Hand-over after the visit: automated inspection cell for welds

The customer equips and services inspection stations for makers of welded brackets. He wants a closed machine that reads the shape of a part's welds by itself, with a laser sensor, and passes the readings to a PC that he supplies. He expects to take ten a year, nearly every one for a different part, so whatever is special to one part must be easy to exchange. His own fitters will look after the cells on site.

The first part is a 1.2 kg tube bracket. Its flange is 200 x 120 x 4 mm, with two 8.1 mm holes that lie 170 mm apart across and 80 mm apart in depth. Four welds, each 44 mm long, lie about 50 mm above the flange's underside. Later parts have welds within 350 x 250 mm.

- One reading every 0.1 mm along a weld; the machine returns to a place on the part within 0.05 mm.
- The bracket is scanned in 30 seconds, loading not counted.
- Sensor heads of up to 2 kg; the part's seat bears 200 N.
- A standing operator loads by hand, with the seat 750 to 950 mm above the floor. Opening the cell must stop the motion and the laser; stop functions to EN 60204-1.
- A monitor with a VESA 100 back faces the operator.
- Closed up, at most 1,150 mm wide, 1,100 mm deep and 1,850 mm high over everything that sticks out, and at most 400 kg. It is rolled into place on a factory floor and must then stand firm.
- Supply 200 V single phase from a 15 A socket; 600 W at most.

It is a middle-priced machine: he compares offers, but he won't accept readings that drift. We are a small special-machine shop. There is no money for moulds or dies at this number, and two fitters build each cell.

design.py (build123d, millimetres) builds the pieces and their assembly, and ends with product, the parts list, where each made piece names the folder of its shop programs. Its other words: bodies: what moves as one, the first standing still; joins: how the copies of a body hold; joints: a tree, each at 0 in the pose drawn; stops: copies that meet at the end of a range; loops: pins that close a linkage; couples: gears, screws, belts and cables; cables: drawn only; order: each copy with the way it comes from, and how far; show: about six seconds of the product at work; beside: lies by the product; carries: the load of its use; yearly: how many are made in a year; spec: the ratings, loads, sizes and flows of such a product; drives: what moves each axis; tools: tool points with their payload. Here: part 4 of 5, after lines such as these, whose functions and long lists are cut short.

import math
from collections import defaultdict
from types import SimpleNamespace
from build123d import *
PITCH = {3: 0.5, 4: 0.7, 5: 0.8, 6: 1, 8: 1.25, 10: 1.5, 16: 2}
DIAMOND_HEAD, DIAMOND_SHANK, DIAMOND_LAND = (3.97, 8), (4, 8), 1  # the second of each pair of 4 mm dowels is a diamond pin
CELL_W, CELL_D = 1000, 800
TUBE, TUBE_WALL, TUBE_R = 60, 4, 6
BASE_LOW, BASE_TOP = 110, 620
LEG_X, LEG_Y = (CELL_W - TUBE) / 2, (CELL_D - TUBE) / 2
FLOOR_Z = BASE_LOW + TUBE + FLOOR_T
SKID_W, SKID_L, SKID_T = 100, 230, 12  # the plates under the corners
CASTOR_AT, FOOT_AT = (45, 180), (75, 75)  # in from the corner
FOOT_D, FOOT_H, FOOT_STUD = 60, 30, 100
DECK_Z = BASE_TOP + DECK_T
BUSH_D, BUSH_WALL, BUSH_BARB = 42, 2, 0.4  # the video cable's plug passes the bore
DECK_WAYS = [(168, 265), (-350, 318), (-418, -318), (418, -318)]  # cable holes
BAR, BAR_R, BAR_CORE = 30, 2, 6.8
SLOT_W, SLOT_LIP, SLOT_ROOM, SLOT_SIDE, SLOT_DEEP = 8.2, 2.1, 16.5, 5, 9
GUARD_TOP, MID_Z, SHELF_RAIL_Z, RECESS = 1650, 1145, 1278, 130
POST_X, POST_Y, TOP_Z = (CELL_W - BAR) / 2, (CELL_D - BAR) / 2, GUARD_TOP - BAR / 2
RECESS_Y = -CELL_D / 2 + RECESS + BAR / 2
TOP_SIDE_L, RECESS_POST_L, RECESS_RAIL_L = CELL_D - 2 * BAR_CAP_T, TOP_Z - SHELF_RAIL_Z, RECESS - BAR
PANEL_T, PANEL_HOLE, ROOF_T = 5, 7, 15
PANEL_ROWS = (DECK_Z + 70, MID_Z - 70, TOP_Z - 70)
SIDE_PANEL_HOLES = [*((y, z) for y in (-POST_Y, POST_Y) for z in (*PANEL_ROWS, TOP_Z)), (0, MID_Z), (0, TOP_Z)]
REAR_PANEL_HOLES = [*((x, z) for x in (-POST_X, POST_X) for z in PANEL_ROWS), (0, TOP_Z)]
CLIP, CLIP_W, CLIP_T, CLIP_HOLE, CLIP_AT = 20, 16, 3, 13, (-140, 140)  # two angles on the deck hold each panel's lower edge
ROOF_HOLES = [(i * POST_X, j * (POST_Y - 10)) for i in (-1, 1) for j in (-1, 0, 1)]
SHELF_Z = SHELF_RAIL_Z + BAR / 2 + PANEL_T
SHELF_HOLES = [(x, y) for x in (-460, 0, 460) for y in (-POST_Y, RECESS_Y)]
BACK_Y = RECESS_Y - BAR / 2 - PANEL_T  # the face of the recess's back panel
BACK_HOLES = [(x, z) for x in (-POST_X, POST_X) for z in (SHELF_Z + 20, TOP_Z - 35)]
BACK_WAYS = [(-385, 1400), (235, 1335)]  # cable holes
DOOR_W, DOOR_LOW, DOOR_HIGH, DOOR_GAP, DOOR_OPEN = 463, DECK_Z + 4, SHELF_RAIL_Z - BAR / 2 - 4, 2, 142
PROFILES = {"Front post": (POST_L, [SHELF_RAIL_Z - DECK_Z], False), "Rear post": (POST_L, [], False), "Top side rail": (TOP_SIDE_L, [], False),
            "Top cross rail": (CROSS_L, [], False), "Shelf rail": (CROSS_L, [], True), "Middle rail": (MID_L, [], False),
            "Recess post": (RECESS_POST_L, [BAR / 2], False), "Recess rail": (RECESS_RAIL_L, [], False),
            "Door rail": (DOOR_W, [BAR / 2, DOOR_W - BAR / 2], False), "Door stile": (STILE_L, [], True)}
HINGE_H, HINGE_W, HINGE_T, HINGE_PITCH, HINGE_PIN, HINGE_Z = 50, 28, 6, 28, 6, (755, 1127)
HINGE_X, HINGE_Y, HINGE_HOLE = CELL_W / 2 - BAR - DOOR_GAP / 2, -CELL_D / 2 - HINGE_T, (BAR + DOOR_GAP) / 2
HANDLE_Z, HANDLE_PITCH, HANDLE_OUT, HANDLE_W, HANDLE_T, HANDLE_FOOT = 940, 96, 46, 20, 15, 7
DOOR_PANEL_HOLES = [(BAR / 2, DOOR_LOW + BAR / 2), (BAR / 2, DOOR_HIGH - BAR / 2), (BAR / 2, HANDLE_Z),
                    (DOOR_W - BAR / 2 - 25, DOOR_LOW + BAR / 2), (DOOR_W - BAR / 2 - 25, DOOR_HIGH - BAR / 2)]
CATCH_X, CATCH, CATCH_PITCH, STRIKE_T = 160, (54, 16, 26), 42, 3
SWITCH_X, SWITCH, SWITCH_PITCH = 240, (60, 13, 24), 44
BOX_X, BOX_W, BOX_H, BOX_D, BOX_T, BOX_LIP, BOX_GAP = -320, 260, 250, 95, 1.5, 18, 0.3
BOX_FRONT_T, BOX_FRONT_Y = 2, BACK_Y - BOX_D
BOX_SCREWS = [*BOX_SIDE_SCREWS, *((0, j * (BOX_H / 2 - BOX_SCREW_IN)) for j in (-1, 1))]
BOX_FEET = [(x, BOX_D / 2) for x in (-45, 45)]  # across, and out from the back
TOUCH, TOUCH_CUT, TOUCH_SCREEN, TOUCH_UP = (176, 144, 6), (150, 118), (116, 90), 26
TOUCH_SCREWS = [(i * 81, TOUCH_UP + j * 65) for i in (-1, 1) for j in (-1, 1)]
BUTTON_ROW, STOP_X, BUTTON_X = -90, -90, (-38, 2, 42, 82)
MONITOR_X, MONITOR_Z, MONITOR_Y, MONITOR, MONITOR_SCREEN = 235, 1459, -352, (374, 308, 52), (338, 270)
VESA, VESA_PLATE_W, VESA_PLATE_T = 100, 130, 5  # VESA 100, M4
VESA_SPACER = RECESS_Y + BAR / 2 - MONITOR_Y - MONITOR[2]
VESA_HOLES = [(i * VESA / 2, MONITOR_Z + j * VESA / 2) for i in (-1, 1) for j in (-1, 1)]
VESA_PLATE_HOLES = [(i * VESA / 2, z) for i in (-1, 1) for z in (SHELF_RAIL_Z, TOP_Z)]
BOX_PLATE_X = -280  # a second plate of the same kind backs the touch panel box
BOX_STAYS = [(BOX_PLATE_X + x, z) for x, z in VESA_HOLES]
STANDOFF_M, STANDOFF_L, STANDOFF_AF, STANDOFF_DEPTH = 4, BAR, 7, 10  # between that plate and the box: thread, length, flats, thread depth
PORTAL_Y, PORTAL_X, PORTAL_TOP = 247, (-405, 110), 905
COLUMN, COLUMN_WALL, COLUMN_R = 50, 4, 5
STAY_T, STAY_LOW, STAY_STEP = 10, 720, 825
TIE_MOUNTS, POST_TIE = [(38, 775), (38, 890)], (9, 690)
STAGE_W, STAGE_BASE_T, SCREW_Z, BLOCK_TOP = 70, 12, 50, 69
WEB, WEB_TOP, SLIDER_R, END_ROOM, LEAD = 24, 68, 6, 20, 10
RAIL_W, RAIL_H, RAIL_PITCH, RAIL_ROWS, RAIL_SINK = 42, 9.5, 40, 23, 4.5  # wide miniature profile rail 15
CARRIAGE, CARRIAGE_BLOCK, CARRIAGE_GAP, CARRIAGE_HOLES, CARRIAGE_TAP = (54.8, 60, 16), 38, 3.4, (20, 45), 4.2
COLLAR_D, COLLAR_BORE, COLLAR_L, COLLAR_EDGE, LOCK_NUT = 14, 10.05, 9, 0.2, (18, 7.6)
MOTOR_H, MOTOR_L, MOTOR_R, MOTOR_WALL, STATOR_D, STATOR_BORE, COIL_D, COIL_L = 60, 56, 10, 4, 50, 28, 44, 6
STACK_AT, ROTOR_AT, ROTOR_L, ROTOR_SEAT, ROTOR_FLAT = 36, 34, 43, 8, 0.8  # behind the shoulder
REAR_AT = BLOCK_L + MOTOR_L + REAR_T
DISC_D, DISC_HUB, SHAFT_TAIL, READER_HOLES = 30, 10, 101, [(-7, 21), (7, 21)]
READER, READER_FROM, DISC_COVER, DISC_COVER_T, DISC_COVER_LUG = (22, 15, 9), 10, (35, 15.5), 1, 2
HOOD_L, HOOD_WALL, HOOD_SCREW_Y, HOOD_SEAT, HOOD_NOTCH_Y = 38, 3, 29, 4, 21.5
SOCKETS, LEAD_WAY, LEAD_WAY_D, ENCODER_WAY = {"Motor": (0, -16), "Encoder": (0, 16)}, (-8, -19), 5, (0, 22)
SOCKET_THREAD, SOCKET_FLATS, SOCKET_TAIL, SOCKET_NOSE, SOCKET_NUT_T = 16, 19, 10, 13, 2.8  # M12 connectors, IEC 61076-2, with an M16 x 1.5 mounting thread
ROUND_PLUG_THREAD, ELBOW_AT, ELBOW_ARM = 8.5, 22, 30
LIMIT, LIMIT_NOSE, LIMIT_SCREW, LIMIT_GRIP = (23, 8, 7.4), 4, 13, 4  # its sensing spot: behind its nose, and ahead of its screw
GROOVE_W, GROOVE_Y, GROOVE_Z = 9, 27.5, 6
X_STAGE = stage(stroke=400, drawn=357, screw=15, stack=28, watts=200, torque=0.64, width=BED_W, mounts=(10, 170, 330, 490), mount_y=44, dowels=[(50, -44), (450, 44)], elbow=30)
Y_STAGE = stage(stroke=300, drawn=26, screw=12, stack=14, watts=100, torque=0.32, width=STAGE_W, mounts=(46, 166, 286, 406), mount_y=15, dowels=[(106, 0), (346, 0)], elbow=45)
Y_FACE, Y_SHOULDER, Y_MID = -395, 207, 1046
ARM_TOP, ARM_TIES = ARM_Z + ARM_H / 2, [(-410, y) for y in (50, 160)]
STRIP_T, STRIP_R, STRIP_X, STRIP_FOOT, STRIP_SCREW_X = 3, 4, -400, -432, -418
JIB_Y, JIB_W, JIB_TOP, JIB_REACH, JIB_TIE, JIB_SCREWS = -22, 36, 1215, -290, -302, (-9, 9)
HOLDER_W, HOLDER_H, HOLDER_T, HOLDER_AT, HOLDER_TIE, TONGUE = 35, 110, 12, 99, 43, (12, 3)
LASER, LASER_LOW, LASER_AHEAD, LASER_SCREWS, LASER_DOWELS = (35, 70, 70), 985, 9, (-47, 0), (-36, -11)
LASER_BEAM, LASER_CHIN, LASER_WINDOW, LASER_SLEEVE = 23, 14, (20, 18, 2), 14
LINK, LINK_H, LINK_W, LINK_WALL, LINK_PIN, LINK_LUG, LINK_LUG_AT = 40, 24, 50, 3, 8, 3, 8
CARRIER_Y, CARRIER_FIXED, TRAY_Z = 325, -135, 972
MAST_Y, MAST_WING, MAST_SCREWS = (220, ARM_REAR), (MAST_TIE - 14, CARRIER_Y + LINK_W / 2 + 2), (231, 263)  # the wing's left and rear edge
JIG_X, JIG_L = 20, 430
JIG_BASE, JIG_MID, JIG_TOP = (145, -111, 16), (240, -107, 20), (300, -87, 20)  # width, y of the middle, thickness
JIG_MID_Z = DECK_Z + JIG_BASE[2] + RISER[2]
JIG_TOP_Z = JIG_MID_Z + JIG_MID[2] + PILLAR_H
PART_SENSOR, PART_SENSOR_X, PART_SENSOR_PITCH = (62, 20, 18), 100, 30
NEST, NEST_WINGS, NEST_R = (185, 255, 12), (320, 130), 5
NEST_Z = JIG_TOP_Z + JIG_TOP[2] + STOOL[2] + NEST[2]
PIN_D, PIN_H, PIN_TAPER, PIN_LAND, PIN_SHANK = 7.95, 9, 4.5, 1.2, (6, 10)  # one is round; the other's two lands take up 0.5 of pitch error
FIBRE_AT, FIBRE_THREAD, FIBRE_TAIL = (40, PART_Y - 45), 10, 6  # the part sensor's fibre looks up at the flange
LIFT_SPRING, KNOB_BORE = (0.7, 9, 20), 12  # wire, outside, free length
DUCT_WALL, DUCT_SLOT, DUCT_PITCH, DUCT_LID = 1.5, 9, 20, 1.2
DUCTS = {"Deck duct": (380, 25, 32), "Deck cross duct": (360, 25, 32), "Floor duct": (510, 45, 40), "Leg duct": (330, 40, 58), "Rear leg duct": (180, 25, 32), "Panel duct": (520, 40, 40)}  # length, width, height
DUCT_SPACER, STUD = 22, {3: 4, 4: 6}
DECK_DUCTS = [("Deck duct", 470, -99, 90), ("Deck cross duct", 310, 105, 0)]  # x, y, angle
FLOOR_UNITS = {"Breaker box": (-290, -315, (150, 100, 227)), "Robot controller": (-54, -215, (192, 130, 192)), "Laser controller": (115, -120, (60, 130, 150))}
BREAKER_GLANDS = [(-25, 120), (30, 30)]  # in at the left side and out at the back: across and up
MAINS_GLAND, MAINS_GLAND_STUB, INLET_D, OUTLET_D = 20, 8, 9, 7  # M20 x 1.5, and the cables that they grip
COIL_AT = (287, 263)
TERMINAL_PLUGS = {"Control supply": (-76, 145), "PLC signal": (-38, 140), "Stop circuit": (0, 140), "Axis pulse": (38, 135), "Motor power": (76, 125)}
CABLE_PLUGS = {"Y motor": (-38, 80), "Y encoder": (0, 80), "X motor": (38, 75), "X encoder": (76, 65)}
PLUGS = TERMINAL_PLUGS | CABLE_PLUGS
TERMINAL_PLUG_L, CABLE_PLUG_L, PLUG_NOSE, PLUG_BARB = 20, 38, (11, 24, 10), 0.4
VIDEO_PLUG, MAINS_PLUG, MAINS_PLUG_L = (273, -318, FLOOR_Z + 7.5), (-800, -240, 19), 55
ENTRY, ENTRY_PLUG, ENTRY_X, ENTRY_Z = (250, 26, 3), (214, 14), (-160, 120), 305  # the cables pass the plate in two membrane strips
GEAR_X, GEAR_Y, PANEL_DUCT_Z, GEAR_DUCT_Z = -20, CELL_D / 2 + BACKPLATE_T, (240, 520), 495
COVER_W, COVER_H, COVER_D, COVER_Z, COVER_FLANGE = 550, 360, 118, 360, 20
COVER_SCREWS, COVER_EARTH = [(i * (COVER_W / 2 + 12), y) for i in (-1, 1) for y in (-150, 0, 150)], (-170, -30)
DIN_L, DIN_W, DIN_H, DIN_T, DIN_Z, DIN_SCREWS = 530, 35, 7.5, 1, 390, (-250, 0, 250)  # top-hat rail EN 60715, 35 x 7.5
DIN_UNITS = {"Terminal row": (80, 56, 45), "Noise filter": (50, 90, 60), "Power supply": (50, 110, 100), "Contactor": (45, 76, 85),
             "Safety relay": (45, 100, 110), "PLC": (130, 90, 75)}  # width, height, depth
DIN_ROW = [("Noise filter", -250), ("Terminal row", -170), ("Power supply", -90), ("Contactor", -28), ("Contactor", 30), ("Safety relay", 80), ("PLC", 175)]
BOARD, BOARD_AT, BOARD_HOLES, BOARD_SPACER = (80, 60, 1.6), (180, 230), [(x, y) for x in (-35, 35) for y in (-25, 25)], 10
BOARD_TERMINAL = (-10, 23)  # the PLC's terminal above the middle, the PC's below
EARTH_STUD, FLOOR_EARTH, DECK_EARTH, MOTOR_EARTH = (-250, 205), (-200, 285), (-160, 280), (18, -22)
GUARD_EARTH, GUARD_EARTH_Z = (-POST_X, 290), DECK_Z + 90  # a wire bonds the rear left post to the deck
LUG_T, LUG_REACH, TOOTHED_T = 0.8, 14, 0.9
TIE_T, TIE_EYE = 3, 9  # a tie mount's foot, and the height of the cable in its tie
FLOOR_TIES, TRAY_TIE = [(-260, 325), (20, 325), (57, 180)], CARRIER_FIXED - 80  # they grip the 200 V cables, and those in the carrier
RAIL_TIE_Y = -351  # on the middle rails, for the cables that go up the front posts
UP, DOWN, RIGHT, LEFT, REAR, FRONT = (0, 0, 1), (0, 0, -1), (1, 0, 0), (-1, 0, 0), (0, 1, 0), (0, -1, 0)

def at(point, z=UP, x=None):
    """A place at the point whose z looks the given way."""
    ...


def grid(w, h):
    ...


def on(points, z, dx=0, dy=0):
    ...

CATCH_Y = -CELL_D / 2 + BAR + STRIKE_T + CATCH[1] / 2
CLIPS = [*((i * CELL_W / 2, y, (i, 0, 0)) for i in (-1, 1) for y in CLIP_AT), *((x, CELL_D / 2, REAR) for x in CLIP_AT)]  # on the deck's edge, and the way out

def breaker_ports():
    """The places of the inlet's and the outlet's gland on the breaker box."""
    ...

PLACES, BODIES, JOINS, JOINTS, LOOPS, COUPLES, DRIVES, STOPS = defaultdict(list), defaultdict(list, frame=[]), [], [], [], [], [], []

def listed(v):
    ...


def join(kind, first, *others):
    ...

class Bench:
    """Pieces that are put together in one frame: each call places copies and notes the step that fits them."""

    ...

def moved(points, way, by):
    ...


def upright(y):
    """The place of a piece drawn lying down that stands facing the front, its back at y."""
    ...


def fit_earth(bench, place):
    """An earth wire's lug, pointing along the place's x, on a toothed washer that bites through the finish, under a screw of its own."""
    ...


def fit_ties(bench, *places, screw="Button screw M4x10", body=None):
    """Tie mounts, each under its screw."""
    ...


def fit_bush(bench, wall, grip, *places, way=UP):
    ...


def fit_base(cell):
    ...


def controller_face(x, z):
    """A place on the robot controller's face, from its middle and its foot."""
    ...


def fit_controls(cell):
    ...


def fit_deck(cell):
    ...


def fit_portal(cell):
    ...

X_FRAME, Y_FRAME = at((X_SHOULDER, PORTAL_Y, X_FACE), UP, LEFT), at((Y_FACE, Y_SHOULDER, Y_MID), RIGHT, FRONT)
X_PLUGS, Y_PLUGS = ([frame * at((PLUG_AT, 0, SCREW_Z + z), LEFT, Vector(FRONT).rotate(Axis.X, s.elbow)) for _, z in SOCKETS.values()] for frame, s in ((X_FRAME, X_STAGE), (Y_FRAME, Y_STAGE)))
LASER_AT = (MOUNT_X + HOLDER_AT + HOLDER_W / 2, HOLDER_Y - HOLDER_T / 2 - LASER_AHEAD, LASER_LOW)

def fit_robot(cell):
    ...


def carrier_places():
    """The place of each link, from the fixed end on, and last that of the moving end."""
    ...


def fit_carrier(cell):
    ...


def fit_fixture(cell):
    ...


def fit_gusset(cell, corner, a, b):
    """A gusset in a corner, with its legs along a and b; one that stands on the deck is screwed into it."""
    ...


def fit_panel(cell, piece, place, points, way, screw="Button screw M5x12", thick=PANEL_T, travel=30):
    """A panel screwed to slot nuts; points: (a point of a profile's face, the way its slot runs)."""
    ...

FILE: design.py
def fit_guard(cell):
    inner_x, inner_y, under, half = POST_X - BAR / 2, POST_Y - BAR / 2, GUARD_TOP - BAR, BAR / 2
    for i in (-1, 1):
        x, inward = i * POST_X, (-i, 0, 0)
        for j in (-1, 1):
            cell.fit("Front post" if j < 0 else "Rear post", Location((x, j * POST_Y, DECK_Z), 90 - 90 * i), way=(i, 0, 0))
            fit_gusset(cell, (x, j * inner_y, DECK_Z), (0, -j, 0), UP)
        fit_gusset(cell, (i * inner_x, POST_Y, DECK_Z), inward, UP)
        cell.fit("Middle rail", at((x, -inner_y, MID_Z), REAR), way=(i, 0, 0))
        rail = cell.fit("Top side rail", at((x, -TOP_SIDE_L / 2, TOP_Z), REAR))
        for j in (-1, 1):
            join("press", rail, cell.fit("Profile cap", at((x, j * TOP_SIDE_L / 2, TOP_Z), (0, j, 0)), way=(0, j, 0)))
            for z, way in ((MID_Z + half, UP), (MID_Z - half, DOWN), (under, DOWN)):
                fit_gusset(cell, (x, j * inner_y, z), (0, -j, 0), way)
    for j in (-1, 1):
        cell.fit("Top cross rail", at((-inner_x, j * POST_Y, TOP_Z), RIGHT))
        for i in (-1, 1):
            fit_gusset(cell, (i * inner_x, j * POST_Y, under), (-i, 0, 0), DOWN)
    cell.fit("Shelf rail", at((-inner_x, -POST_Y, SHELF_RAIL_Z), RIGHT), way=FRONT)
    for i in (-1, 1):
        x, outward = i * POST_X, (i, 0, 0)
        cell.screws("Cap screw M8x40", [(i * (CELL_W / 2 - SLOT_DEEP), -POST_Y, SHELF_RAIL_Z)], outward)
        cell.fit("Recess rail", at((x, -inner_y, SHELF_RAIL_Z), REAR), way=outward)
        fit_gusset(cell, (i * inner_x, -inner_y, SHELF_RAIL_Z), (-i, 0, 0), REAR)
        cell.fit("Recess post", Location((x, RECESS_Y, SHELF_RAIL_Z - half), 90 - 90 * i), way=outward)
        fit_gusset(cell, (x, RECESS_Y + half, under), REAR, DOWN)
    cell.fit("Shelf rail", at((-inner_x, RECESS_Y, SHELF_RAIL_Z), RIGHT), way=REAR)
    cell.fit("Top cross rail", at((-inner_x, RECESS_Y, TOP_Z), RIGHT))
    for i in (-1, 1):
        cell.screws("Cap screw M8x40", [(i * (CELL_W / 2 - SLOT_DEEP), RECESS_Y, SHELF_RAIL_Z)], (i, 0, 0))
        fit_gusset(cell, (i * inner_x, RECESS_Y, under), (-i, 0, 0), DOWN)
        switch = (i * SWITCH_X, -inner_y, SHELF_RAIL_Z)
        seats = [(switch[0] + k * SWITCH_PITCH / 2, *switch[1:]) for k in (-1, 1)]
        cell.slot_nuts(4, seats, REAR, RIGHT)
        cell.fit("Door switch", at(switch, REAR), way=REAR, travel=20)
        cell.screws("Cap screw M4x16", moved(seats, REAR, SWITCH[1] - 4.5), REAR, travel=30)
        cell.fit("Door catch", (i * CATCH_X, CATCH_Y, DECK_Z))
        cell.screws("Cap screw M4x30", [(i * CATCH_X + k * CATCH_PITCH / 2, CATCH_Y, DECK_Z + CATCH[2] - 4.5) for k in (-1, 1)])
        tie, inward = (i * inner_x, RAIL_TIE_Y, MID_Z), (-i, 0, 0)
        cell.slot_nuts(4, [tie], inward, REAR)
        fit_ties(cell, at(tie, inward, (0, -i, 0)))
    stud = (-POST_X, inner_y, GUARD_EARTH_Z)
    cell.slot_nuts(4, [stud], FRONT, UP)
    fit_earth(cell, at(stud, FRONT, DOWN))
    fit_earth(cell, at((*GUARD_EARTH, DECK_Z), UP, REAR))


BOX_FRAME = at((BOX_X, BACK_Y, SHELF_Z + BOX_H / 2), FRONT)
BUTTON_COLOURS = ("Mode", "Start", "Stop", "Reset")


def fit_displays(cell):
    fit_panel(cell, "Shelf", (0, 0, SHELF_Z - PANEL_T), [(p, RIGHT) for p in on(SHELF_HOLES, SHELF_Z - PANEL_T)], UP)
    for x, z in BACK_HOLES:
        cell.slot_nuts(5, [(x, BACK_Y + PANEL_T, z)], FRONT, UP)
    cell.lead([cell.copy("Recess panel", upright(BACK_Y + PANEL_T))], (0, -2, 0), (CELL_W + 20, 0, 0))
    cell.screws("Button screw M5x12", [(x, BACK_Y, z) for x, z in BACK_HOLES], FRONT)

    box = cell.aside(BOX_FRAME)
    shell = box.fit("Panel box", (0, 0, 0))
    for i, j in ((-1, 0), (1, 0), (0, -1), (0, 1)):
        nuts = [box.copy("Clinch nut M3", at((x, y, BOX_D - BOX_T), DOWN)) for x, y in BOX_SCREWS if (x * i if x else y * j) > 0]
        box.lead(nuts, (0, 0, -10), (-i * 2 * BOX_LIP, -j * 2 * BOX_LIP, 0))
        join("press", shell, *nuts)
    cell.take(box, "panel box", FRONT, 200)
    feet = [(BOX_X + x, BACK_Y - out) for x, out in BOX_FEET]
    cell.screws("Button screw M5x12", on(feet, SHELF_Z - PANEL_T), DOWN, travel=60)
    cell.fit("Nut M5", *on(feet, SHELF_Z + BOX_T), travel=10)
    back = RECESS_Y + BAR / 2

    def fit_plate(middle, stays=()):
        seats = [(middle + x, back, z) for x, z in VESA_PLATE_HOLES]
        cell.slot_nuts(5, seats, REAR, RIGHT)
        plate = cell.aside()
        plate.fit("Monitor plate", Pos(middle, 0) * upright(back + VESA_PLATE_T))
        if stays:
            plate.screws("Button screw M4x12", [(x, back + VESA_PLATE_T, z) for x, z in stays], REAR)
            plate.fit("Box spacer", *[at((x, back, z), FRONT) for x, z in stays], way=FRONT)
        cell.take(plate, "box plate" if stays else "monitor plate", REAR)
        cell.screws("Button screw M5x12", moved(seats, REAR, VESA_PLATE_T), REAR)

    fit_plate(BOX_PLATE_X, BOX_STAYS)
    cell.screws("Button screw M4x14", [(x, BACK_Y - BOX_T, z) for x, z in BOX_STAYS], FRONT, travel=BOX_D + 20)
    fit_bush(cell, shell, BOX_T, (BACK_WAYS[0][0], BACK_Y - BOX_T, BACK_WAYS[0][1]), way=FRONT)
    front = cell.aside(BOX_FRAME * Pos(0, 0, BOX_D + BOX_FRONT_T))
    front.fit("Panel front", (0, 0, -BOX_FRONT_T))
    join("glue", *front.put([front.copy(piece, (0, 0, z)) for piece, z in (("Touch panel", 0), ("Touch screen", TOUCH[2] - 3))]))
    front.screws("Button screw M3x6", on(TOUCH_SCREWS, -BOX_FRONT_T), DOWN)
    front.fit("Stop plate", (STOP_X, BUTTON_ROW, 0))
    stop = front.put([front.copy(piece, (STOP_X, BUTTON_ROW, 0)) for piece in ("Stop button", "Stop mushroom")])[0]
    front.fit("Stop nut", at((STOP_X, BUTTON_ROW, -BOX_FRONT_T), DOWN), way=DOWN)
    join("clamp", stop, front.fit("Stop contacts", (STOP_X, BUTTON_ROW, -14), way=DOWN))
    for x, name in zip(BUTTON_X, BUTTON_COLOURS):
        front.put([front.copy("Push button", (x, BUTTON_ROW, 0)), front.copy(f"{name} lens", (x, BUTTON_ROW, 7))])
    front.fit("Button nut", *[at((x, BUTTON_ROW, -BOX_FRONT_T), DOWN) for x in BUTTON_X], way=DOWN)
    cell.take(front, "panel front", FRONT)
    cell.screws("Button screw M3x8", [front.point(p) for p in on(BOX_SCREWS, 0)], FRONT)

    fit_plate(MONITOR_X)
    fit_bush(cell, "Monitor plate-2", VESA_PLATE_T, (BACK_WAYS[1][0], back + VESA_PLATE_T, BACK_WAYS[1][1]), way=REAR)
    monitor = cell.aside()
    monitor.put([monitor.copy(piece, at((MONITOR_X, MONITOR_Y + y, MONITOR_Z), FRONT)) for piece, y in (("Monitor", 0), ("Monitor screen", 4))])
    monitor.screws("Monitor spacer", [(MONITOR_X + x, back - VESA_SPACER, z) for x, z in VESA_HOLES], REAR, travel=20)
    cell.take(monitor, "monitor", FRONT, 150)
    cell.screws("Button screw M4x12", [(MONITOR_X + x, back + VESA_PLATE_T, z) for x, z in VESA_HOLES], REAR)


def fit_door(cell, side, hand, opened):
    """A door is laid out shut, in the cell's own sizes, and then swung about its hinges."""
    axis, body, face = (side * HINGE_X, HINGE_Y, 0), f"{hand.lower()} door", -CELL_D / 2
    door = Bench(Location(axis, side * opened) * Pos(*(-Vector(axis))), body)

    def across(u):  # x at a distance from the hinge edge
        return side * (HINGE_X - DOOR_GAP / 2 - u)

    rails, stiles, inward = (DOOR_LOW + BAR / 2, DOOR_HIGH - BAR / 2), (across(BAR / 2), across(DOOR_W - BAR / 2)), (-side, 0, 0)
    for z, way in zip(rails, (DOWN, UP)):
        rail = door.fit("Door rail", at((across(0), -POST_Y, z), inward, way))
        if way == DOWN:
            door.fit("Door stile", *[(x, -POST_Y, DOOR_LOW + BAR) for x in stiles])
        door.screws("Cap screw M8x40", moved([(x, -POST_Y, z) for x in stiles], way, BAR / 2 - SLOT_DEEP), way)
        join("press", rail, door.fit("Profile cap", at((across(DOOR_W), -POST_Y, z), inward), way=inward))
    grips, leaves = [(stiles[1], face, HANDLE_Z + j * HANDLE_PITCH / 2) for j in (-1, 1)], [z + j * HINGE_PITCH / 2 for z in HINGE_Z for j in (-1, 1)]
    door.slot_nuts(6, grips, FRONT, UP)
    door.slot_nuts(5, [(stiles[0], face, z) for z in leaves], FRONT, UP)
    fit_panel(door, "Door panel", at((across(0), face - PANEL_T * (side > 0), 0), (0, side, 0), inward), [((across(u), face, z), RIGHT if z in rails else UP) for u, z in DOOR_PANEL_HOLES], FRONT)
    door.fit("Handle", at((stiles[1], face - PANEL_T, HANDLE_Z), FRONT, UP), way=FRONT)
    door.screws("Cap screw M6x20", moved(grips, FRONT, PANEL_T + HANDLE_FOOT), FRONT, travel=HANDLE_OUT + 20)
    halves = door.fit(f"{hand} hinge door half", *[(*axis[:2], z) for z in HINGE_Z], way=FRONT)
    door.screws("Flat screw M5x12", [(stiles[0], HINGE_Y, z) for z in leaves], FRONT)
    for piece, x, z, pitch, screw, grip in (("Strike", CATCH_X, rails[0], CATCH_PITCH, "Flat screw M4x10", STRIKE_T), ("Door magnet", SWITCH_X, rails[1], SWITCH_PITCH, "Cap screw M4x16", SWITCH[1] - 4.5)):
        seats = [(side * x + k * pitch / 2, face + BAR, z) for k in (-1, 1)]
        door.slot_nuts(4, seats, REAR, RIGHT)
        door.fit(piece, at((side * x, face + BAR, z), REAR), way=REAR)
        door.screws(screw, moved(seats, REAR, grip), REAR)

    cell.slot_nuts(5, [(side * POST_X, face, z) for z in leaves], FRONT, UP)
    if not opened:
        cell.take(door, body, FRONT)
    pins = cell.fit(f"{hand} hinge pin half", *[(*axis[:2], z) for z in HINGE_Z], way=FRONT)
    if not opened:
        door.put(cell.steps.pop()["put"], DOWN, 20)
    cell.screws("Flat screw M5x12", [(side * POST_X, HINGE_Y, z) for z in leaves], FRONT)
    if opened:
        cell.take(door, body, UP, 40)
    # A door swings by hand; when it is shut, the catch's magnet holds its strike with 40 N
    JOINTS.append({"name": body, "type": "hinge", "on": "frame", "moves": body, "at": [*axis[:2], HINGE_Z[0]], "axis": [0, 0, side], "range": [-opened, 180 - opened], "holds_by": "hand", "lifts_off": True})
    STOPS.append({"joint": body, "at": -opened, "between": [f"Strike-{len(PLACES['Strike'])}", f"Door catch-{1 + (side > 0)}"]})
    STOPS.append({"joint": body, "at": 180 - opened, "between": [halves[0], pins[0]]})


def fit_covers(cell):
    for i in (-1, 1):
        x = i * CELL_W / 2
        fit_panel(cell, "Side panel", at((x - PANEL_T * (i < 0), 0, 0), RIGHT), [((x, y, z), UP if z in PANEL_ROWS else REAR) for y, z in SIDE_PANEL_HOLES], (i, 0, 0))
    fit_panel(cell, "Rear panel", upright(CELL_D / 2 + PANEL_T), [((x, CELL_D / 2, z), UP if x else RIGHT) for x, z in REAR_PANEL_HOLES], REAR)
    for x, y, way in CLIPS:
        cell.screws("Button screw M5x10", moved([(x, y, DECK_Z + CLIP_HOLE)], way, PANEL_T), way)
    fit_panel(cell, "Roof", (0, 0, GUARD_TOP), [((x, y, GUARD_TOP), REAR) for x, y in ROOF_HOLES], UP, "Button screw M5x22", ROOF_T)


CELL = Bench()
for fit_group in (fit_base, fit_controls, fit_deck, fit_portal, fit_fixture, fit_robot, fit_carrier, fit_guard, fit_displays):
    fit_group(CELL)
fit_door(CELL, -1, "Left", 0)
fit_door(CELL, 1, "Right", DOOR_OPEN)
fit_covers(CELL)

# ================================================================ cables
CABLES, BEND, _ = [], 3.4, None  # bend radius in diameters; a corner keeps the coordinate that is given as _
DARK, PALE, EARTH = "black rubber", "#d6d6be plastic", "#8cb828 plastic"
LYING, LANE_Z, UPPER_LANE_Z, UNDER_DECK = FLOOR_Z + 4, FLOOR_Z + 8, FLOOR_Z + 15.5, BASE_TOP - TUBE - 20
ON_LUG = TOOTHED_T + LUG_T + 1.5  # an earth wire's middle over the face that it is screwed to
DUCT_LEVELS, GEAR_LEVELS = ([z - 1 + 7 * k for k in range(3)] for z in (PANEL_DUCT_Z[1], GEAR_DUCT_Z))
OFF_PLATE = 27  # where a cable runs before and after it passes the control plate


def run(d, *corners, body="frame"):
    """Points and directions along straights with round corners."""
    points = [Vector(corners[0])]
    for corner in corners[1:]:
        points.append(Vector([old if new is None else new for old, new in zip(points[-1], corner)]))
    ways = [(b - a).normalized() for a, b in zip(points, points[1:])]
    stations = [(points[0], ways[0])]
    for p, u, v in zip(points[1:], ways, ways[1:]):
        reach = BEND * d * math.tan(math.radians(u.get_angle(v)) / 2)
        stations += [(p - u * reach, u), (p + v * reach, v)]
    return [[body, listed(p), listed(way)] for p, way in [*stations, (points[-1], ways[-1])]]


def cable(d, finish, *corners, then=(), body="frame"):
    CABLES.append({"d": d, "finish": finish, "through": [*run(d, *corners, body=body), *then]})


def terminal(x, depth, side):
    """Where a wire enters the unit on the DIN rail at x, from above (1) or below (-1)."""
    name = min(DIN_ROW, key=lambda unit: abs(x - unit[1]) - DIN_UNITS[unit[0]][0] / 2)[0]
    return x, GEAR_Y + depth, DIN_Z + side * DIN_UNITS[name][1] / 2


def jumper(d, start, end, depth, level):
    """From one unit to another through the duct above them."""
    cable(d, DARK, terminal(start, depth, 1), (_, _, GEAR_LEVELS[level]), (end, _, _), terminal(end, depth, 1))


def entry(x):
    """Down from a unit, and through the plate to its front."""
    return terminal(x, OFF_PLATE, -1), (_, _, ENTRY_Z), (_, CELL_D / 2 - OFF_PLATE, _)


def drop(x, z=LANE_Z):
    """From a unit through the plate and the lower panel duct to the floor."""
    return *entry(x), (_, _, z)


def plug_end(name):
    x, y, z = controller_face(*PLUGS[name])
    return x, y - (TERMINAL_PLUG_L if name in TERMINAL_PLUGS else CABLE_PLUG_L), z


def to_plug(name, x, y):
    """Along the floor in the lane at x, round the controller's front at y, and up into the plug."""
    end = plug_end(name)
    return (x, y, _), (end[0], _, _), (_, _, end[2]), end


def from_plug(name, x, y, z=LANE_Z):
    return plug_end(name), (_, y, _), (_, _, z), (x, _, _)


def to_deck(x, side, lane):
    """From a unit through the plate, the upper panel duct, the rear leg's, the floor's and the front leg's, and up through the deck."""
    way_x, way_y = DECK_WAYS[2 + (side > 0)]
    nearer, inward = ([(_, _, 360), (_, CELL_D / 2 - 12, 440)], [(_, _, 470), (_, LEG_Y + 4, 400)]) if side > 0 else ([], [])
    return (*entry(x), *nearer, (_, _, DUCT_LEVELS[lane]), (side * (415 + 8 * lane), _, _), *inward, (_, _, LYING), (_, 325, _),
            (side * (455 + 6.5 * lane), 285, _), (_, way_y + 8 * (lane - 1), _), (_, _, UNDER_DECK), (way_x, _, _))


def up_post(side, lane):
    return (_, _, DECK_Z + 45 + 6 * lane), (side * (POST_X - BAR / 2 - TIE_EYE), RAIL_TIE_Y + 5.5 * (lane - 1.5), DECK_Z + 120 + 6 * lane)


def to_panel_box(x, lane, across, z):
    return (*to_deck(x, -1, lane), *up_post(-1, lane), (_, _, SHELF_RAIL_Z - 26 - 8 * lane), (_, RECESS_Y + 26 + 8 * lane, _), (_, _, SHELF_Z),
            (BACK_WAYS[0][0] + across, _, z - 35), (_, _, z))


def to_carrier(lane):
    """Across the back of the floor, and up through deck and tray to the carrier's fixed end."""
    x, y = DECK_WAYS[1]
    return (_, y + 8 * lane, _), (x - 4, _, _), (_, _, DECK_Z + 50), (_, CARRIER_Y + 8 * lane, TRAY_Z - 60), (_, _, TRAY_Z + LINK_H / 2), (CARRIER_FIXED - LINK / 2, _, _)


def in_carrier(d, lane, *corners):
    """Through the middle of each link, and on from the moving end."""
    *links, end = carrier_places()
    middles = [[f"link {k}", Bench(place).point((LINK / 2, 8 * lane, 0)), Bench(place).way(RIGHT)] for k, place in enumerate(links, 1)]
    return [*middles, *run(d, Bench(end).point((LINK / 2, 8 * lane, 0)), *corners, body="x carriage")]


def coil(start, turns, radius, z):
    """Spare cable for the PC, which others supply, coiled on the floor."""
    angles = [start + 60 * k for k in range(6 * turns + 1)]
    return [["frame", listed((COIL_AT[0] + (radius - k / 2) * math.cos(a), COIL_AT[1] + (radius - k / 2) * math.sin(a), z + k)), listed((-math.sin(a), math.cos(a), 0))]
            for k, a in enumerate(map(math.radians, angles))]


def lay_stage(s, frame, body):
    """The leads inside a stage. Those to the sockets lie in loops, so that the hood is wired before it goes on."""
    hood = Bench(frame * at((-REAR_AT, 0, SCREW_Z), LEFT, FRONT))  # across, up, and out from the rear plate
    tails, (motor, encoder), over = HOOD_L - SOCKET_TAIL + 2, (up for _, up in SOCKETS.values()), DISC_COVER[1] + 4

    def lead(d, finish, *corners, then=()):
        cable(d, finish, *map(hood.point, corners), then=then, body=body)

    def loop(centre, radius, first, last):  # most of a turn over the encoder's cover, rising more and more to a socket's tail
        turn, stations = math.radians(last - first) * radius, []
        for t in (k / 5 for k in range(6)):
            place = Location((*centre, over + (tails - over) * t ** 2), first + (last - first) * t) * Pos(radius, 0)
            stations.append([body, hood.point(place.position), hood.way(Bench(place).way(Vector(0, turn, 2 * (tails - over) * t).normalized()))])
        return stations

    for x, y in s.limits:  # along its groove and under the motor to its own poles of the encoder's socket
        side, low, start = -math.copysign(1, y), GROOVE_Z + 2 - SCREW_Z, -REAR_AT - x - LIMIT_SCREW - LIMIT_NOSE + LIMIT[0]
        notch = side * HOOD_NOTCH_Y
        lead(3, DARK, (-y, low, start), (-y, low, -MOTOR_L), (notch, low, -20), (notch, low, 6), (notch, encoder, 6), (notch, encoder, tails), (side * SOCKET_THREAD / 2, encoder, tails))
    lead(4, DARK, (*LEAD_WAY, STACK_AT + s.stack + COIL_L - REAR_AT), (*LEAD_WAY, over), (7, LEAD_WAY[1], over),
         then=loop((8, LEAD_WAY[1] + 13), 13, -90, 195))  # the three phases
    lead(3, DARK, (*ENCODER_WAY, READER[2]), (*ENCODER_WAY, over), (0, 5, over), then=loop((-10.5, 0), 10.5, 0, -300))
    lug, wall = MOTOR_EARTH[0] - LUG_REACH, MOTOR_EARTH[1] - 2
    lead(2, EARTH, (lug, MOTOR_EARTH[1], TOOTHED_T + LUG_T), (lug, wall, 11), (-20, wall, 11), (-20, motor - 4, tails), (-7, motor - 4, tails))


def lay_supply():
    (x, y, (w, d, _h)), (inlet, outlet) = FLOOR_UNITS["Breaker box"], BREAKER_GLANDS
    cable(INLET_D, DARK, (MAINS_PLUG[0] + MAINS_PLUG_L, *MAINS_PLUG[1:]), (-710, _, _), (-650, -258, 5), (-545, _, _), (_, _, FLOOR_Z + 28), (-418, _, _),
          (_, y + inlet[0] - 20, _), (_, y + inlet[0], FLOOR_Z + inlet[1]), (x - w / 2 + MAINS_GLAND_STUB + 2, _, _))
    cable(OUTLET_D, DARK, *drop(x + outlet[0], LANE_Z + 1), (_, -150, _), (_, -210, FLOOR_Z + outlet[1]), (_, y + d / 2 - MAINS_GLAND_STUB - 2, _))  # filter to breaker
    jumper(OUTLET_D, -260, -200, 26, 1)  # filter to terminals
    jumper(4, -140, -100, 18, 0)  # terminals to power supply
    jumper(6, -160, -40, 26, 1)  # terminals to first contactor
    jumper(6, -20, 40, 26, 1)  # first to second contactor
    jumper(4, -80, 80, 18, 1)  # 24 V to the safety relay
    jumper(4, -100, 180, 11, 2)  # 24 V to the PLC
    jumper(3, 60, 20, 11, 0)  # safety relay to the contactors' coils and mirror contacts
    jumper(3, 20, -20, 16, 0)
    jumper(3, 100, 140, 26, 0)  # the reset button's contact to the safety relay, and its signal contact to the PLC
    cable(3, EARTH, terminal(-208, 10, -1), (_, _, 285), (EARTH_STUD[0], GEAR_Y + ON_LUG, 250), (_, _, EARTH_STUD[1] + LUG_REACH))  # to the plate
    cable(3, EARTH, terminal(GEAR_X + COVER_EARTH[0], 20, -1), (_, _, 195), (_, GEAR_Y + COVER_D - BOX_T - ON_LUG, _), (_, _, COVER_Z + COVER_EARTH[1] - LUG_REACH))  # to the cover
    cable(3, EARTH, *drop(FLOOR_EARTH[0], FLOOR_Z + ON_LUG), (_, FLOOR_EARTH[1] + LUG_REACH, _))  # to the base
    cable(3, EARTH, *entry(DECK_EARTH[0]), (_, _, 360), (_, CELL_D / 2 - 12, 440), (_, _, UNDER_DECK + 13), (_, 325, _), (_, _, BASE_TOP - ON_LUG),
          (_, DECK_EARTH[1] + LUG_REACH, _))  # to the deck, and through its bolts to the portal
    cable(3, EARTH, (-POST_X, POST_Y - BAR / 2 - ON_LUG, GUARD_EARTH_Z - LUG_REACH), (_, _, DECK_Z + 63), (_, 322, DECK_Z + ON_LUG), (_, GUARD_EARTH[1] + LUG_REACH, _))  # deck to guard
    cable(6, DARK, *drop(-180, LYING), (_, 250, _), (-174, 200, _), *to_plug("Control supply", -174, -330))
    cable(6, DARK, *drop(20, LANE_Z + 0.5), (_, 305, _), (74, 255, _), *to_plug("Motor power", 74, -358))  # behind both contactors


def lay_signals():
    cable(4, PALE, *drop(80), *to_plug("Stop circuit", 80, -366))  # quick stop, and safe torque off
    cable(6, PALE, *drop(140), (_, 290, _), (78, 150, UPPER_LANE_Z), *to_plug("PLC signal", 78, -374))
    x, y, (_w, d, _h) = FLOOR_UNITS["Laser controller"]
    cable(5, PALE, *drop(160, LYING), (_, 150, _), (x + 10, 10, UPPER_LANE_Z), (_, y + d / 2, _))  # 24 V and start of scan to the laser controller
    cable(3, PALE, *drop(90, 285), (100, _, 270), (_, _, LYING - 1), (_, 60, _), (x - 20, 10, UPPER_LANE_Z), (_, y + d / 2, _))  # the safety relay's contact to its remote interlock
    cable(4, PALE, *from_plug("Axis pulse", x, -382, LYING), (_, -270, _), (_, -220, FLOOR_Z + 25), (_, y - d / 2, _))  # the axes' encoder pulses to it
    cable(5, PALE, (x + 20, y + d / 2, FLOOR_Z + 45), (_, 0, _), (200, 120, FLOOR_Z + 30), (240, 160, _), then=coil(270, 2, 92, FLOOR_Z + 27))  # its data for the PC
    board_x, board_y, board_z = BOARD_AT[0] - BOARD_TERMINAL[0], GEAR_Y + BOARD_SPACER + BOARD[2], BOARD_AT[1]
    cable(4, PALE, terminal(board_x, OFF_PLATE, -1), (_, _, board_z + BOARD_TERMINAL[1]), (_, board_y, _))
    cable(4, PALE, (board_x, board_y, board_z - BOARD_TERMINAL[1]), (_, board_y + 20, _), (220, _, _), (_, _, ENTRY_Z), (_, CELL_D / 2 - OFF_PLATE, _), (_, _, LYING - 1),
          (_, 335, _), (196, 300, _), then=coil(180, 3, 95, LYING))  # interlock to the PC

    front, row, way_z = BOX_FRONT_Y - BOX_FRONT_T, SHELF_Z + BOX_H / 2 + BUTTON_ROW, BACK_WAYS[0][1]
    cable(4, DARK, *to_panel_box(60, 0, -8, way_z - 4), (_, BACK_Y - 22, _), (BOX_X + STOP_X, _, row), (_, front + 46, _))  # emergency stop, two channels
    cable(5, DARK, *to_panel_box(120, 1, 8, way_z - 4), (_, BACK_Y - 24, _), (BOX_X + BUTTON_X[0], _, row), (_, front + 28, _))  # buttons and lamps
    cable(5, DARK, *to_panel_box(180, 2, 0, way_z + 8), (_, front + 45, _))  # touch panel, 24 V and serial line
    for a, b in zip(BUTTON_X, BUTTON_X[1:]):
        cable(2.5, DARK, (BOX_X + a + 5, front + 28, row), (_, front + 42, _), (BOX_X + b - 5, _, _), (_, front + 28, _))

    switch = (SWITCH_X - SWITCH[0] / 2, 22 - POST_Y, SHELF_RAIL_Z)
    cable(4, DARK, *to_deck(100, 1, 1), *up_post(1, 0), (_, _, SHELF_RAIL_Z - 40), (420, _, _), (380, _, SHELF_RAIL_Z), (switch[0] + SWITCH[0], _, _))  # both door switches, in series
    cable(4, DARK, switch, (-switch[0], _, _))
    (_a, duct_x, _y, _b), (_c, _x, duct_y, _d) = DECK_DUCTS
    sensor = (JIG_X + PART_SENSOR_X + PART_SENSOR[0] / 2, JIG_TOP[1] - JIG_L / 2 - PART_SENSOR[1] / 2, JIG_TOP_Z + JIG_TOP[2] / 2)
    cable(3.5, DARK, *to_deck(200, 1, 0), (_, _, DECK_Z + DUCT_SPACER + 15), (duct_x, _, _), (_, duct_y, _), (105, _, _), (_, 135, JIG_MID_Z), (160, 95, JIG_TOP_Z - 2),
          (_, -240, _), (sensor[0] + 24, -275, _), (_, *sensor[1:]), sensor)
    cable(2.2, DARK, (JIG_X + FIBRE_AT[0], FIBRE_AT[1], NEST_Z - NEST[2] - FIBRE_TAIL), (_, _, sensor[2] + 22), (_, sensor[1], _), (_, _, sensor[2]), (sensor[0] - PART_SENSOR[0], _, _))  # its fibre
    (way_x, way_z), back = BACK_WAYS[1], MONITOR_Y + 20
    cable(5, DARK, *to_deck(-140, 1, 2), *up_post(1, 2), (_, _, SHELF_RAIL_Z - 30), (_, RECESS_Y + 42, _), (way_x + 6, _, _), (_, _, way_z - 7), (_, back, _))  # the monitor's supply
    cable(5, DARK, (VIDEO_PLUG[0] - CABLE_PLUG_L, *VIDEO_PLUG[1:]), (185, _, _), (156, -180, LYING), (200, -140, _), (330, -262, _), (420, _, LANE_Z + 2), (480, _, _), (_, -300, _), (_, _, UNDER_DECK - 8),
          (409, -311, _), *up_post(1, 3), (_, _, SHELF_RAIL_Z - 38), (_, RECESS_Y + 50, _), (way_x - 6, _, _), (_, _, way_z - 7), (_, back, _))  # video

def lay_robot():
    def out_of(elbow, way=0):
        return Bench(elbow).point((ELBOW_ARM + way, 0, ELBOW_AT))

    post, (deck_x, deck_y), (tie_y, tie_z) = PORTAL_X[1] + COLUMN / 2, DECK_WAYS[0], TIE_MOUNTS[0]
    lay_stage(X_STAGE, X_FRAME, "frame")
    for d, plug, lane, y, side, elbow in zip((6, 5), ("X motor", "X encoder"), (67, 60), (-350, -342), (-1, 1), X_PLUGS):
        corner, beside = out_of(elbow, 26), PORTAL_Y + 4 * side
        cable(d, PALE, *from_plug(plug, lane, y), (_, 60, _), (FLOOR_TIES[2][0] - 4.5 * side, 110, _), (_, 200 + 8 * side, _), (deck_x - 10, deck_y + 4 * side, FLOOR_Z + 160),
              (_, _, DECK_Z + 15), (post + TIE_EYE + 3, beside + POST_TIE[0], POST_TIE[1] - 10), (_, _, POST_TIE[1] + 16), (post + STAY_T + TIE_EYE + 3, beside + tie_y, tie_z - 25),
              (_, _, corner[2]), corner, out_of(elbow))
    lay_stage(Y_STAGE, Y_FRAME, "x carriage")
    for d, plug, x, y, lane, out, elbow in zip((6, 5), ("Y motor", "Y encoder"), (-182, -190), (-342, -350), (1, 0), (25, 50), Y_PLUGS):
        corner = out_of(elbow, out)
        cable(d, PALE, *from_plug(plug, x, y, UPPER_LANE_Z), *to_carrier(lane), then=in_carrier(d, lane, (corner[0], _, _), corner, out_of(elbow)))
    x, y, (_w, d, _h) = FLOOR_UNITS["Laser controller"]
    sleeve = LASER_AT[0] + TIE_EYE, LASER_AT[1] + LASER_AHEAD, LASER_LOW + LASER[2] + LASER_SLEEVE
    on_arm = in_carrier(5, -1, (STRIP_X - 6, _, _), (_, MAST_Y[0] + 10, _), (_, ARM_TIES[1][1] + 25, ARM_TOP + TIE_EYE), (_, JIB_Y, _), (_, _, JIB_TOP + TIE_EYE), (JIB_REACH + 2, _, _))
    # Between the ties on jib and holder a free loop takes up the Y stroke; it hangs beside the stage, and over the boom
    slack = [["x carriage", [JIB_REACH + 20, JIB_Y, JIB_TOP - 9], DOWN], ["sensor", [sleeve[0] - 52, sleeve[1] - 27, Y_MID + 48], listed(Vector(1, 0.6, 0).normalized())],
             ["sensor", [sleeve[0] - 17, sleeve[1] - 4, Y_MID + HOLDER_TIE + 25], listed(Vector(1, 0.25, 0).normalized())], *run(5, (*sleeve[:2], Y_MID + HOLDER_TIE + 7), sleeve, body="sensor")]
    cable(5, DARK, (x - 10, y + d / 2, UPPER_LANE_Z + 8), *to_carrier(-1), then=[*on_arm, *slack])


lay_supply()
lay_signals()
lay_robot()


# ================================================================ the list of pieces
def made(material, finish, *names):
    return {name: {"folder": name.lower().replace(" ", "_"), "material": material, "finish": finish} for name in names}


def bought(name, material, finish, grams, *threads, **more):
    return {"bought": name, "material": material, "finish": finish, "grams": grams, **({"threads": [t for some in threads for t in some]} if threads else {}), **more}


def thread(male, d, points, start, end, pitch=None):
    return [{"male": male, "d": d, "pitch": pitch or PITCH[d], "from": [x, y, start], "to": [x, y, end]} for x, y in points]


AXIS = [(0, 0)]
CREAM, SILVER, BLACK, GREY = "#e4dfbf paint", "#c9cccf anodised aluminium", "black plastic", "#b4b8b8 plastic"
SMOKED, LIGHTLY_SMOKED = "#7a5026 clear", "#d2b68c clear"
STANDARDS = {"Cap screw": "ISO4762", "Button screw": "ISO7380", "Flat screw": "ISO10642", "Hex screw": "ISO4017", "Nut": "ISO4032", "Nylon nut": "ISO10511", "Washer": "ISO7089", "Dowel": "ISO2338", "Clinch nut": "CLINCH"}
CASTOR = "swivel castor, top plate 77 x 67, 72 x 28 polyurethane, 150 kg"
CARRIER = "cable carrier 24 x 50, pitch 40, bend radius 77, with end brackets"
MUSHROOM = "emergency stop button 22 mm, 30 mm head, twist release"
BUTTON = "push button 16 mm, rectangular, momentary, lit 24 V"
TOUCH_PANEL = "touch panel 5.7 inch, 24 V 8 W"
MONITOR_UNIT = "LCD monitor 17 inch, VESA 100, 100 to 240 V 25 W"
LASER_HEAD = "2D laser line profiler head, class 2M, stand-off 80 mm, range 46 mm, line 32 mm of 800 points, 24 V 3 W"
BREAKER = "earth-leakage breaker 2 pole, 200 V 15 A 30 mA, in a steel case"
ENCODER = "optical kit encoder, absolute, 17 bit a turn and 16 bit multi-turn without a battery, 5 V, bore 6"
CODINGS = {"Motor": "M12 S, 3 poles and earth, 630 V 12 A", "Encoder": "M12 A, 12 poles, 30 V 1.5 A"}

PIECES = {
    **made("mild steel S235", CREAM, "Front leg", "Rear leg", "Front rail", "Rear rail", "Side rail", "Floor", "Deck pad", "Corner plate",
           "Portal post", "Portal beam", "Portal foot", "Portal knee", "Portal bed", "Control plate"),
    **made("mild steel S235", "blackened steel", "Deck"),
    **made("steel DC01", CREAM, "Panel box", "Panel front", "Control cover"),
    **made("aluminium 6063-T6", SILVER, *PROFILES, "Arm"),
    **made("PC", SMOKED, "Rear panel", "Recess panel", "Door panel", "Shelf"),
    **made("PC", LIGHTLY_SMOKED, "Side panel"),
    **made("PC", "#2a1e18 plastic", "Roof"),
    **made("aluminium 6061-T6", SILVER, "X base", "Y base", "Bearing block", "End block", "Slider", "Saddle", "Sensor mount", "Sensor boom", "Sensor holder",
           "Tray stay", "Fixture base", "Fixture middle", "Fixture top", "Riser", "Pillar", "Nest block", "Nest"),
    **made("aluminium 6061-T6", "aluminium", "Motor housing", "Rear plate"),  # bare, so that they conduct to earth
    **made("aluminium 5052-H32", "#a4a7ab anodised aluminium", "X side cover", "Y side cover", "X top cover", "Y top cover", "Tray", "Carrier mast", "Cable jib", "Monitor plate"),
    **made("steel C45", "blackened steel", "Pressing ring", "Collar", "Clamp strap"),
    **made("PA12", "#2c2c30 plastic", "End cap", "Motor hood"),
    **made("FR4", "green", "Interlock board"),
    **{name: {"bought": f"{STANDARDS[kind]} {size}"} for name in PLACES for kind, _, size in [name.rpartition(" ")] if kind in STANDARDS},
    **{f"Slot nut M{d}": bought(f"spring-loaded hammer nut for profile 30, slot 8, M{d}, steel", "mild steel", "zinc steel", 3.2, thread(False, d, AXIS, 1.6, -4.2)) for d in (4, 5, 6)},
    **{f"{kind} bearing {part} ring": {"bought": f"BEARING {number}"} for kind, number in (("Rear", 626), ("Far", 608)) for part in ("inner", "outer")},
    **{f"Fixed bearing {part} ring": bought("angular contact ball bearing 7000, 10 x 26 x 8, for pairing", "bearing steel", "ground steel", grams) for part, grams in (("inner", 6), ("outer", 13))},
    "Castor plate": bought(CASTOR, "mild steel", "zinc steel", 190), "Castor fork": bought(CASTOR, "mild steel", "zinc steel", 220), "Castor wheel": bought(CASTOR, "pa6", BLACK, 130),
    "Levelling foot": bought("levelling foot M16 x 100, fixed steel base 60, 800 kg", "mild steel", "zinc steel", 390, thread(True, 16, AXIS, FOOT_H, FOOT_H + FOOT_STUD)),
    **{name: bought(f"snap-in cable bush for a {BUSH_D} mm hole in a {name.split()[-1]} mm wall", "pa6", BLACK, 3) for name in PLACES if name.startswith("Cable bush")},
    "Gusset": bought("die-cast corner bracket 35 x 35 for profile 30", "aluminium A380", "aluminium", 26),
    "Panel clip": bought("panel angle 20 x 20 x 3, one leg tapped M5", "mild steel", "zinc steel", 13, [{"male": False, "d": 5, "pitch": PITCH[5], "from": [0, 0, CLIP_HOLE], "to": [-CLIP_T, 0, CLIP_HOLE]}]),
    "Profile cap": bought("end cap for profile 30 x 30", "pa6", BLACK, 3),
    **{f"{hand} hinge {part} half": bought(f"lift-off hinge 50 for profile 30, {hand.lower()} hand, {part} half", "zinc", "zinc steel", 55) for hand in ("Left", "Right") for part in ("pin", "door")},
    "Handle": bought("bow handle, 96 between holes, M6", "PA6-GF30", BLACK, 45),
    "Door catch": bought("magnetic door catch 54 x 16, 4 kg", "abs", "#d8d6b8 plastic", 35), "Strike": bought("steel strike plate 54 x 16", "mild steel", "zinc steel", 18),
    "Door switch": bought("coded-magnet safety switch, 2 NC, 24 V, sure to close at 8 mm", "PBT-GF30", GREY, 40), "Door magnet": bought("coded magnet for a safety switch", "PBT-GF30", GREY, 30),
    "Touch panel": bought(TOUCH_PANEL, "abs", "#b9bba8 plastic", 800, thread(False, 3, TOUCH_SCREWS, 0, 5)), "Touch screen": bought(TOUCH_PANEL, "glass", "#8f9680 plastic", 30),
    "Stop button": bought(MUSHROOM, "pa6", BLACK, 14, thread(True, 22, AXIS, -13, 0, 1.5)), "Stop mushroom": bought(MUSHROOM, "pa6", "#e2401c plastic", 9),
    "Stop nut": bought("fixing ring M22 x 1.5", "pa6", BLACK, 4, thread(False, 22, AXIS, 0, 6, 1.5)), "Stop plate": bought("yellow legend plate 60 mm", "abs", "#e8d410 plastic", 3),
    "Stop contacts": bought("clip-on contact block, 2 NC, 24 V 6 A", "pa6", GREY, 28),
    "Push button": bought(BUTTON, "pa6", BLACK, 10, thread(True, 16, AXIS, -14, 0, 1)), "Button nut": bought("hex lock nut M16x1, 19 across flats", "brass", "zinc steel", 2, thread(False, 16, AXIS, 0, 2.5, 1)),
    **{f"{name} lens": bought(BUTTON, "PC", f"{colour} plastic", 1) for name, colour in zip(BUTTON_COLOURS, ("#1c2420", "#28b040", "#a01830", "#e88018"))},
    "Monitor": bought(MONITOR_UNIT, "abs", "#26282a plastic", 2600, thread(False, 4, grid(VESA, VESA), -MONITOR[2], 12 - MONITOR[2])), "Monitor screen": bought(MONITOR_UNIT, "glass", "#1a1c18 plastic", 230),
    "Monitor spacer": bought("hexagon standoff M4 x 60, male-female", "brass", "zinc steel", 19, thread(True, 4, AXIS, 0, -STUD[4]), thread(False, 4, AXIS, VESA_SPACER, VESA_SPACER - 8)),
    "Box spacer": bought("hexagon standoff M4 x 30, female-female, 7 across flats, brass", "brass", "brass", 9.18,
                         thread(False, STANDOFF_M, AXIS, 0, STANDOFF_DEPTH), thread(False, STANDOFF_M, AXIS, STANDOFF_L, STANDOFF_L - STANDOFF_DEPTH)),
    "Tie mount": bought("screw-on cable clamp: a saddle with its tie", "pa6", "white plastic", 2),
    **{f"Carrier {part}": bought(CARRIER, "PA6-GF30", BLACK, 16) for part in ("link", "fixed end", "moving end")},
    "Carriage": bought("carriage for wide miniature profile rail 15, preloaded, self-oiling, 6.77 kN, 9.22 kN static, roll 199 N m", "bearing steel", "ground steel", 143,
                       thread(False, 4, grid(*CARRIAGE_HOLES), CARRIAGE[2], CARRIAGE[2] - CARRIAGE_TAP)),
    "Lock nut": bought("self-locking bearing nut GUK M10 x 0.75", "steel", "blackened steel", 9, thread(False, 10, AXIS, 0, LOCK_NUT[1], 0.75)),
    "Wave washer": bought("preload wave spring for bearing 626, 18.6 x 15.3, free height 1.6, 25 N", "spring steel", "blackened steel", 0.2),
    "Circlip": bought("shaft circlip DIN 471 8 x 0.8", "spring steel", "blackened steel", 0.2, flexible=True),
    "Encoder disc": bought(f"code disc of an {ENCODER}", "aluminium", "aluminium", 3), "Encoder reader": bought(f"reader of an {ENCODER}", "PC", BLACK, 5),
    "Encoder cover": bought(f"cover of an {ENCODER}", "PC", BLACK, 4),
    **{f"{kind} socket": bought(f"panel connector {coding}", "brass", "nickel", 18, thread(True, SOCKET_THREAD, AXIS, 0, -SOCKET_TAIL, 1.5), thread(True, 12, AXIS, 4, SOCKET_NOSE, 1))
       for kind, coding in CODINGS.items()},
    **{f"{kind} angled plug": bought(f"moulded cable angled plug {coding}", "pa6", BLACK, 14, thread(False, 12, AXIS, 0, ROUND_PLUG_THREAD, 1))  # in one piece with its coupling nut
       for kind, coding in CODINGS.items()},
    "Socket nut": bought("hex lock nut M16x1.5, 19 across flats, 2.8 high", "brass", "nickel", 3, thread(False, SOCKET_THREAD, AXIS, 0, SOCKET_NUT_T, 1.5)),
    "Bumper": bought("urethane bumper 12 x 15, 90 Shore A, M4 stud", "rubber", "#c89a30 rubber", 3, thread(True, 4, AXIS, 0, -6)),
    "Limit switch": bought("inductive proximity switch 8 x 7.4 x 23, top sensing, 2.5 mm on steel, 24 V, NC", "PBT-GF30", BLACK, 12),
    "Laser head": bought(LASER_HEAD, "aluminium", "#18181a paint", 320), "Laser window": bought(LASER_HEAD, "glass", "#601010 clear", 2),
    "Diamond dowel": bought("diamond locating pin {} x {}, straight, hardened, shank {} p6 x {}".format(*DIAMOND_HEAD, *DIAMOND_SHANK), "tool steel", "ground steel", 1.3),
    "Star knob": bought("star knob 32, M6 threaded bush, DIN 6336", "PA6-GF30", BLACK, 11, thread(False, 6, AXIS, 0, KNOB_BORE)),
    "Lift spring": bought("compression spring, wire {}, outside {}, free length {}, 0.7 N/mm".format(*LIFT_SPRING), "spring steel", "zinc steel", 0.6),
    **{f"{kind} pin": bought(f"{kind.lower()} locating pin {PIN_D}, tapered, hardened, shank 6 p6", "tool steel", "ground steel", 5) for kind in ("Round", "Diamond")},
    "Workpiece": bought("the customer's welded tube bracket", "mild steel", "#6e645c paint", 1150, prop=True),
    "Part sensor": bought("fibre-optic amplifier, 24 V", "PBT-GF30", "#3454d0 plastic", 30),
    "Fibre head": bought("reflective fibre head M4, with flexible fibre 2.2", "brass", "nickel", 2, thread(True, 4, AXIS, 0, -FIBRE_THREAD)),
    **{f"{name}{part}": bought(f"{kind} {w} x {h}, {length} long", "PVC", GREY, round(length * girth * DUCT_WALL * 0.0014))
       for name, (length, w, h) in DUCTS.items() for part, kind, girth in (("", "slotted wiring duct", w + 1.5 * h), (" lid", "snap-on lid for wiring duct", w + 6))},
    **{f"Spacer M{d}x{length}": bought(f"hexagon standoff M{d} x {length}, male-female", "brass", "zinc steel", 0.07 * d * length, thread(True, d, AXIS, 0, -STUD[d]), thread(False, d, AXIS, length, length - 8))
       for d, length in ((3, BOARD_SPACER), (4, DUCT_SPACER))},
    "Breaker box": bought(BREAKER, "mild steel", "#b8ac88 paint", 2400,
                          [{"male": False, "d": MAINS_GLAND, "pitch": 1.5, "from": listed(port.position), "to": listed((port * Pos(0, 0, -MAINS_GLAND_STUB - 2)).position)} for port in breaker_ports()]),
    "Breaker handle": bought(BREAKER, "bakelite", BLACK, 5),
    **{f"{name} gland": bought("cable gland M20 x 1.5 for 6 to 12 mm", "pa6", BLACK, 10, thread(True, MAINS_GLAND, AXIS, 0, -MAINS_GLAND_STUB, 1.5)) for name in ("Inlet", "Outlet")},
    "Robot controller": bought("two-axis servo controller, 200 V, 200 W + 100 W, 4.8 A peak an axis, with quick stop, dynamic brake and encoder pulse outputs", "mild steel", "#8c9488 paint", 3600),
    "Laser controller": bought("laser profiler controller with encoder trigger and remote interlock inputs, 24 V 20 W", "abs", "#b8bcd0 plastic", 1100),
    **{f"{name} plug": bought(f"coded screw terminal plug, 320 V 12 A, coding {k}", "pa6", "#38a848 plastic", 16) for k, name in enumerate(TERMINAL_PLUGS, 1)},
    **{f"{name} plug": bought(f"coded latching servo plug, 250 V 8 A, coding {k}", "pa6", BLACK, 22) for k, name in enumerate(CABLE_PLUGS, len(TERMINAL_PLUGS) + 1)},
    "Video plug": bought("VGA plug", "PVC", BLACK, 22),
    "Cable entry": bought("membrane cable entry strip 250 x 26, 21 ways for 3 to 7 mm, with strain relief", "pa6", BLACK, 30),
    "Mains plug": bought("locking mains plug L6-15P, 250 V 15 A", "pa6", BLACK, 110),
    "DIN rail": bought("top-hat rail EN 60715, 35 x 7.5, 530 long", "mild steel", "zinc steel", 200),
    "Terminal row": bought("DIN terminal blocks with earth, two 8 A and two 3 A fuses, 500 V 20 A", "pa6", GREY, 160),
    "Noise filter": bought("DIN mains filter 250 V 16 A", "mild steel", "zinc steel", 380),
    "Power supply": bought("DIN power supply 200 V to 24 V 120 W, 5 A", "aluminium", "#3c5058 paint", 620),
    "Contactor": bought("DIN contactor, 24 V coil, 3 poles 230 V 9 A, with mirror contact", "pa6", "#44484c plastic", 340),
    "Safety relay": bought("DIN safety relay, two channels, instant and 0.1 s delayed contacts, manual reset, 24 V 3 W", "pa6", "#e0c020 plastic", 350),
    "PLC": bought("DIN PLC, 24 inputs, 16 outputs, 24 V 12 W", "abs", "#404c58 plastic", 520),
    "Toothed washer": bought("toothed contact lock washer NF E 25-511 M, for M4", "spring steel", "zinc steel", 0.4),
    "Earth lug": bought("ring terminal M4, to 2.5 mm2, for the earth wire", "copper", "tin", 1),
}
PIECES["Corner plate"]["threads"] = thread(False, 16, [FOOT_AT], 0, SKID_T)
for axis, s in (("X", X_STAGE), ("Y", Y_STAGE)):
    screw = f"ball screw and nut {s.screw} x {LEAD}, ground C5, thread {s.span} long, with motor shaft"
    motor = f"frameless AC servo motor {STATOR_D} x {s.stack}, potted, 200 V {s.watts} W, {s.torque} N m, 3000 rpm"
    PIECES |= {f"{axis} rail": bought(f"wide miniature profile rail 15, {RAIL_W} x {RAIL_H}, {s.rail} long", "bearing steel", "ground steel", round(2.86 * s.rail)),
               f"{axis} ball screw": bought(screw, "bearing steel", "bright steel", round(0.0058 * s.screw ** 2 * s.span + 45), thread(True, 10, AXIS, -23, -ROTOR_AT, 0.75), thread(True, 6, AXIS, -91, -SHAFT_TAIL)),
               f"{axis} ball nut": bought(screw, "bearing steel", "grey steel", 190),
               f"{axis} stator": bought(motor, "electrical steel", "copper", 9 * s.stack + 60), f"{axis} rotor": bought(motor, "steel", "grey steel", 3 * s.stack + 35)}
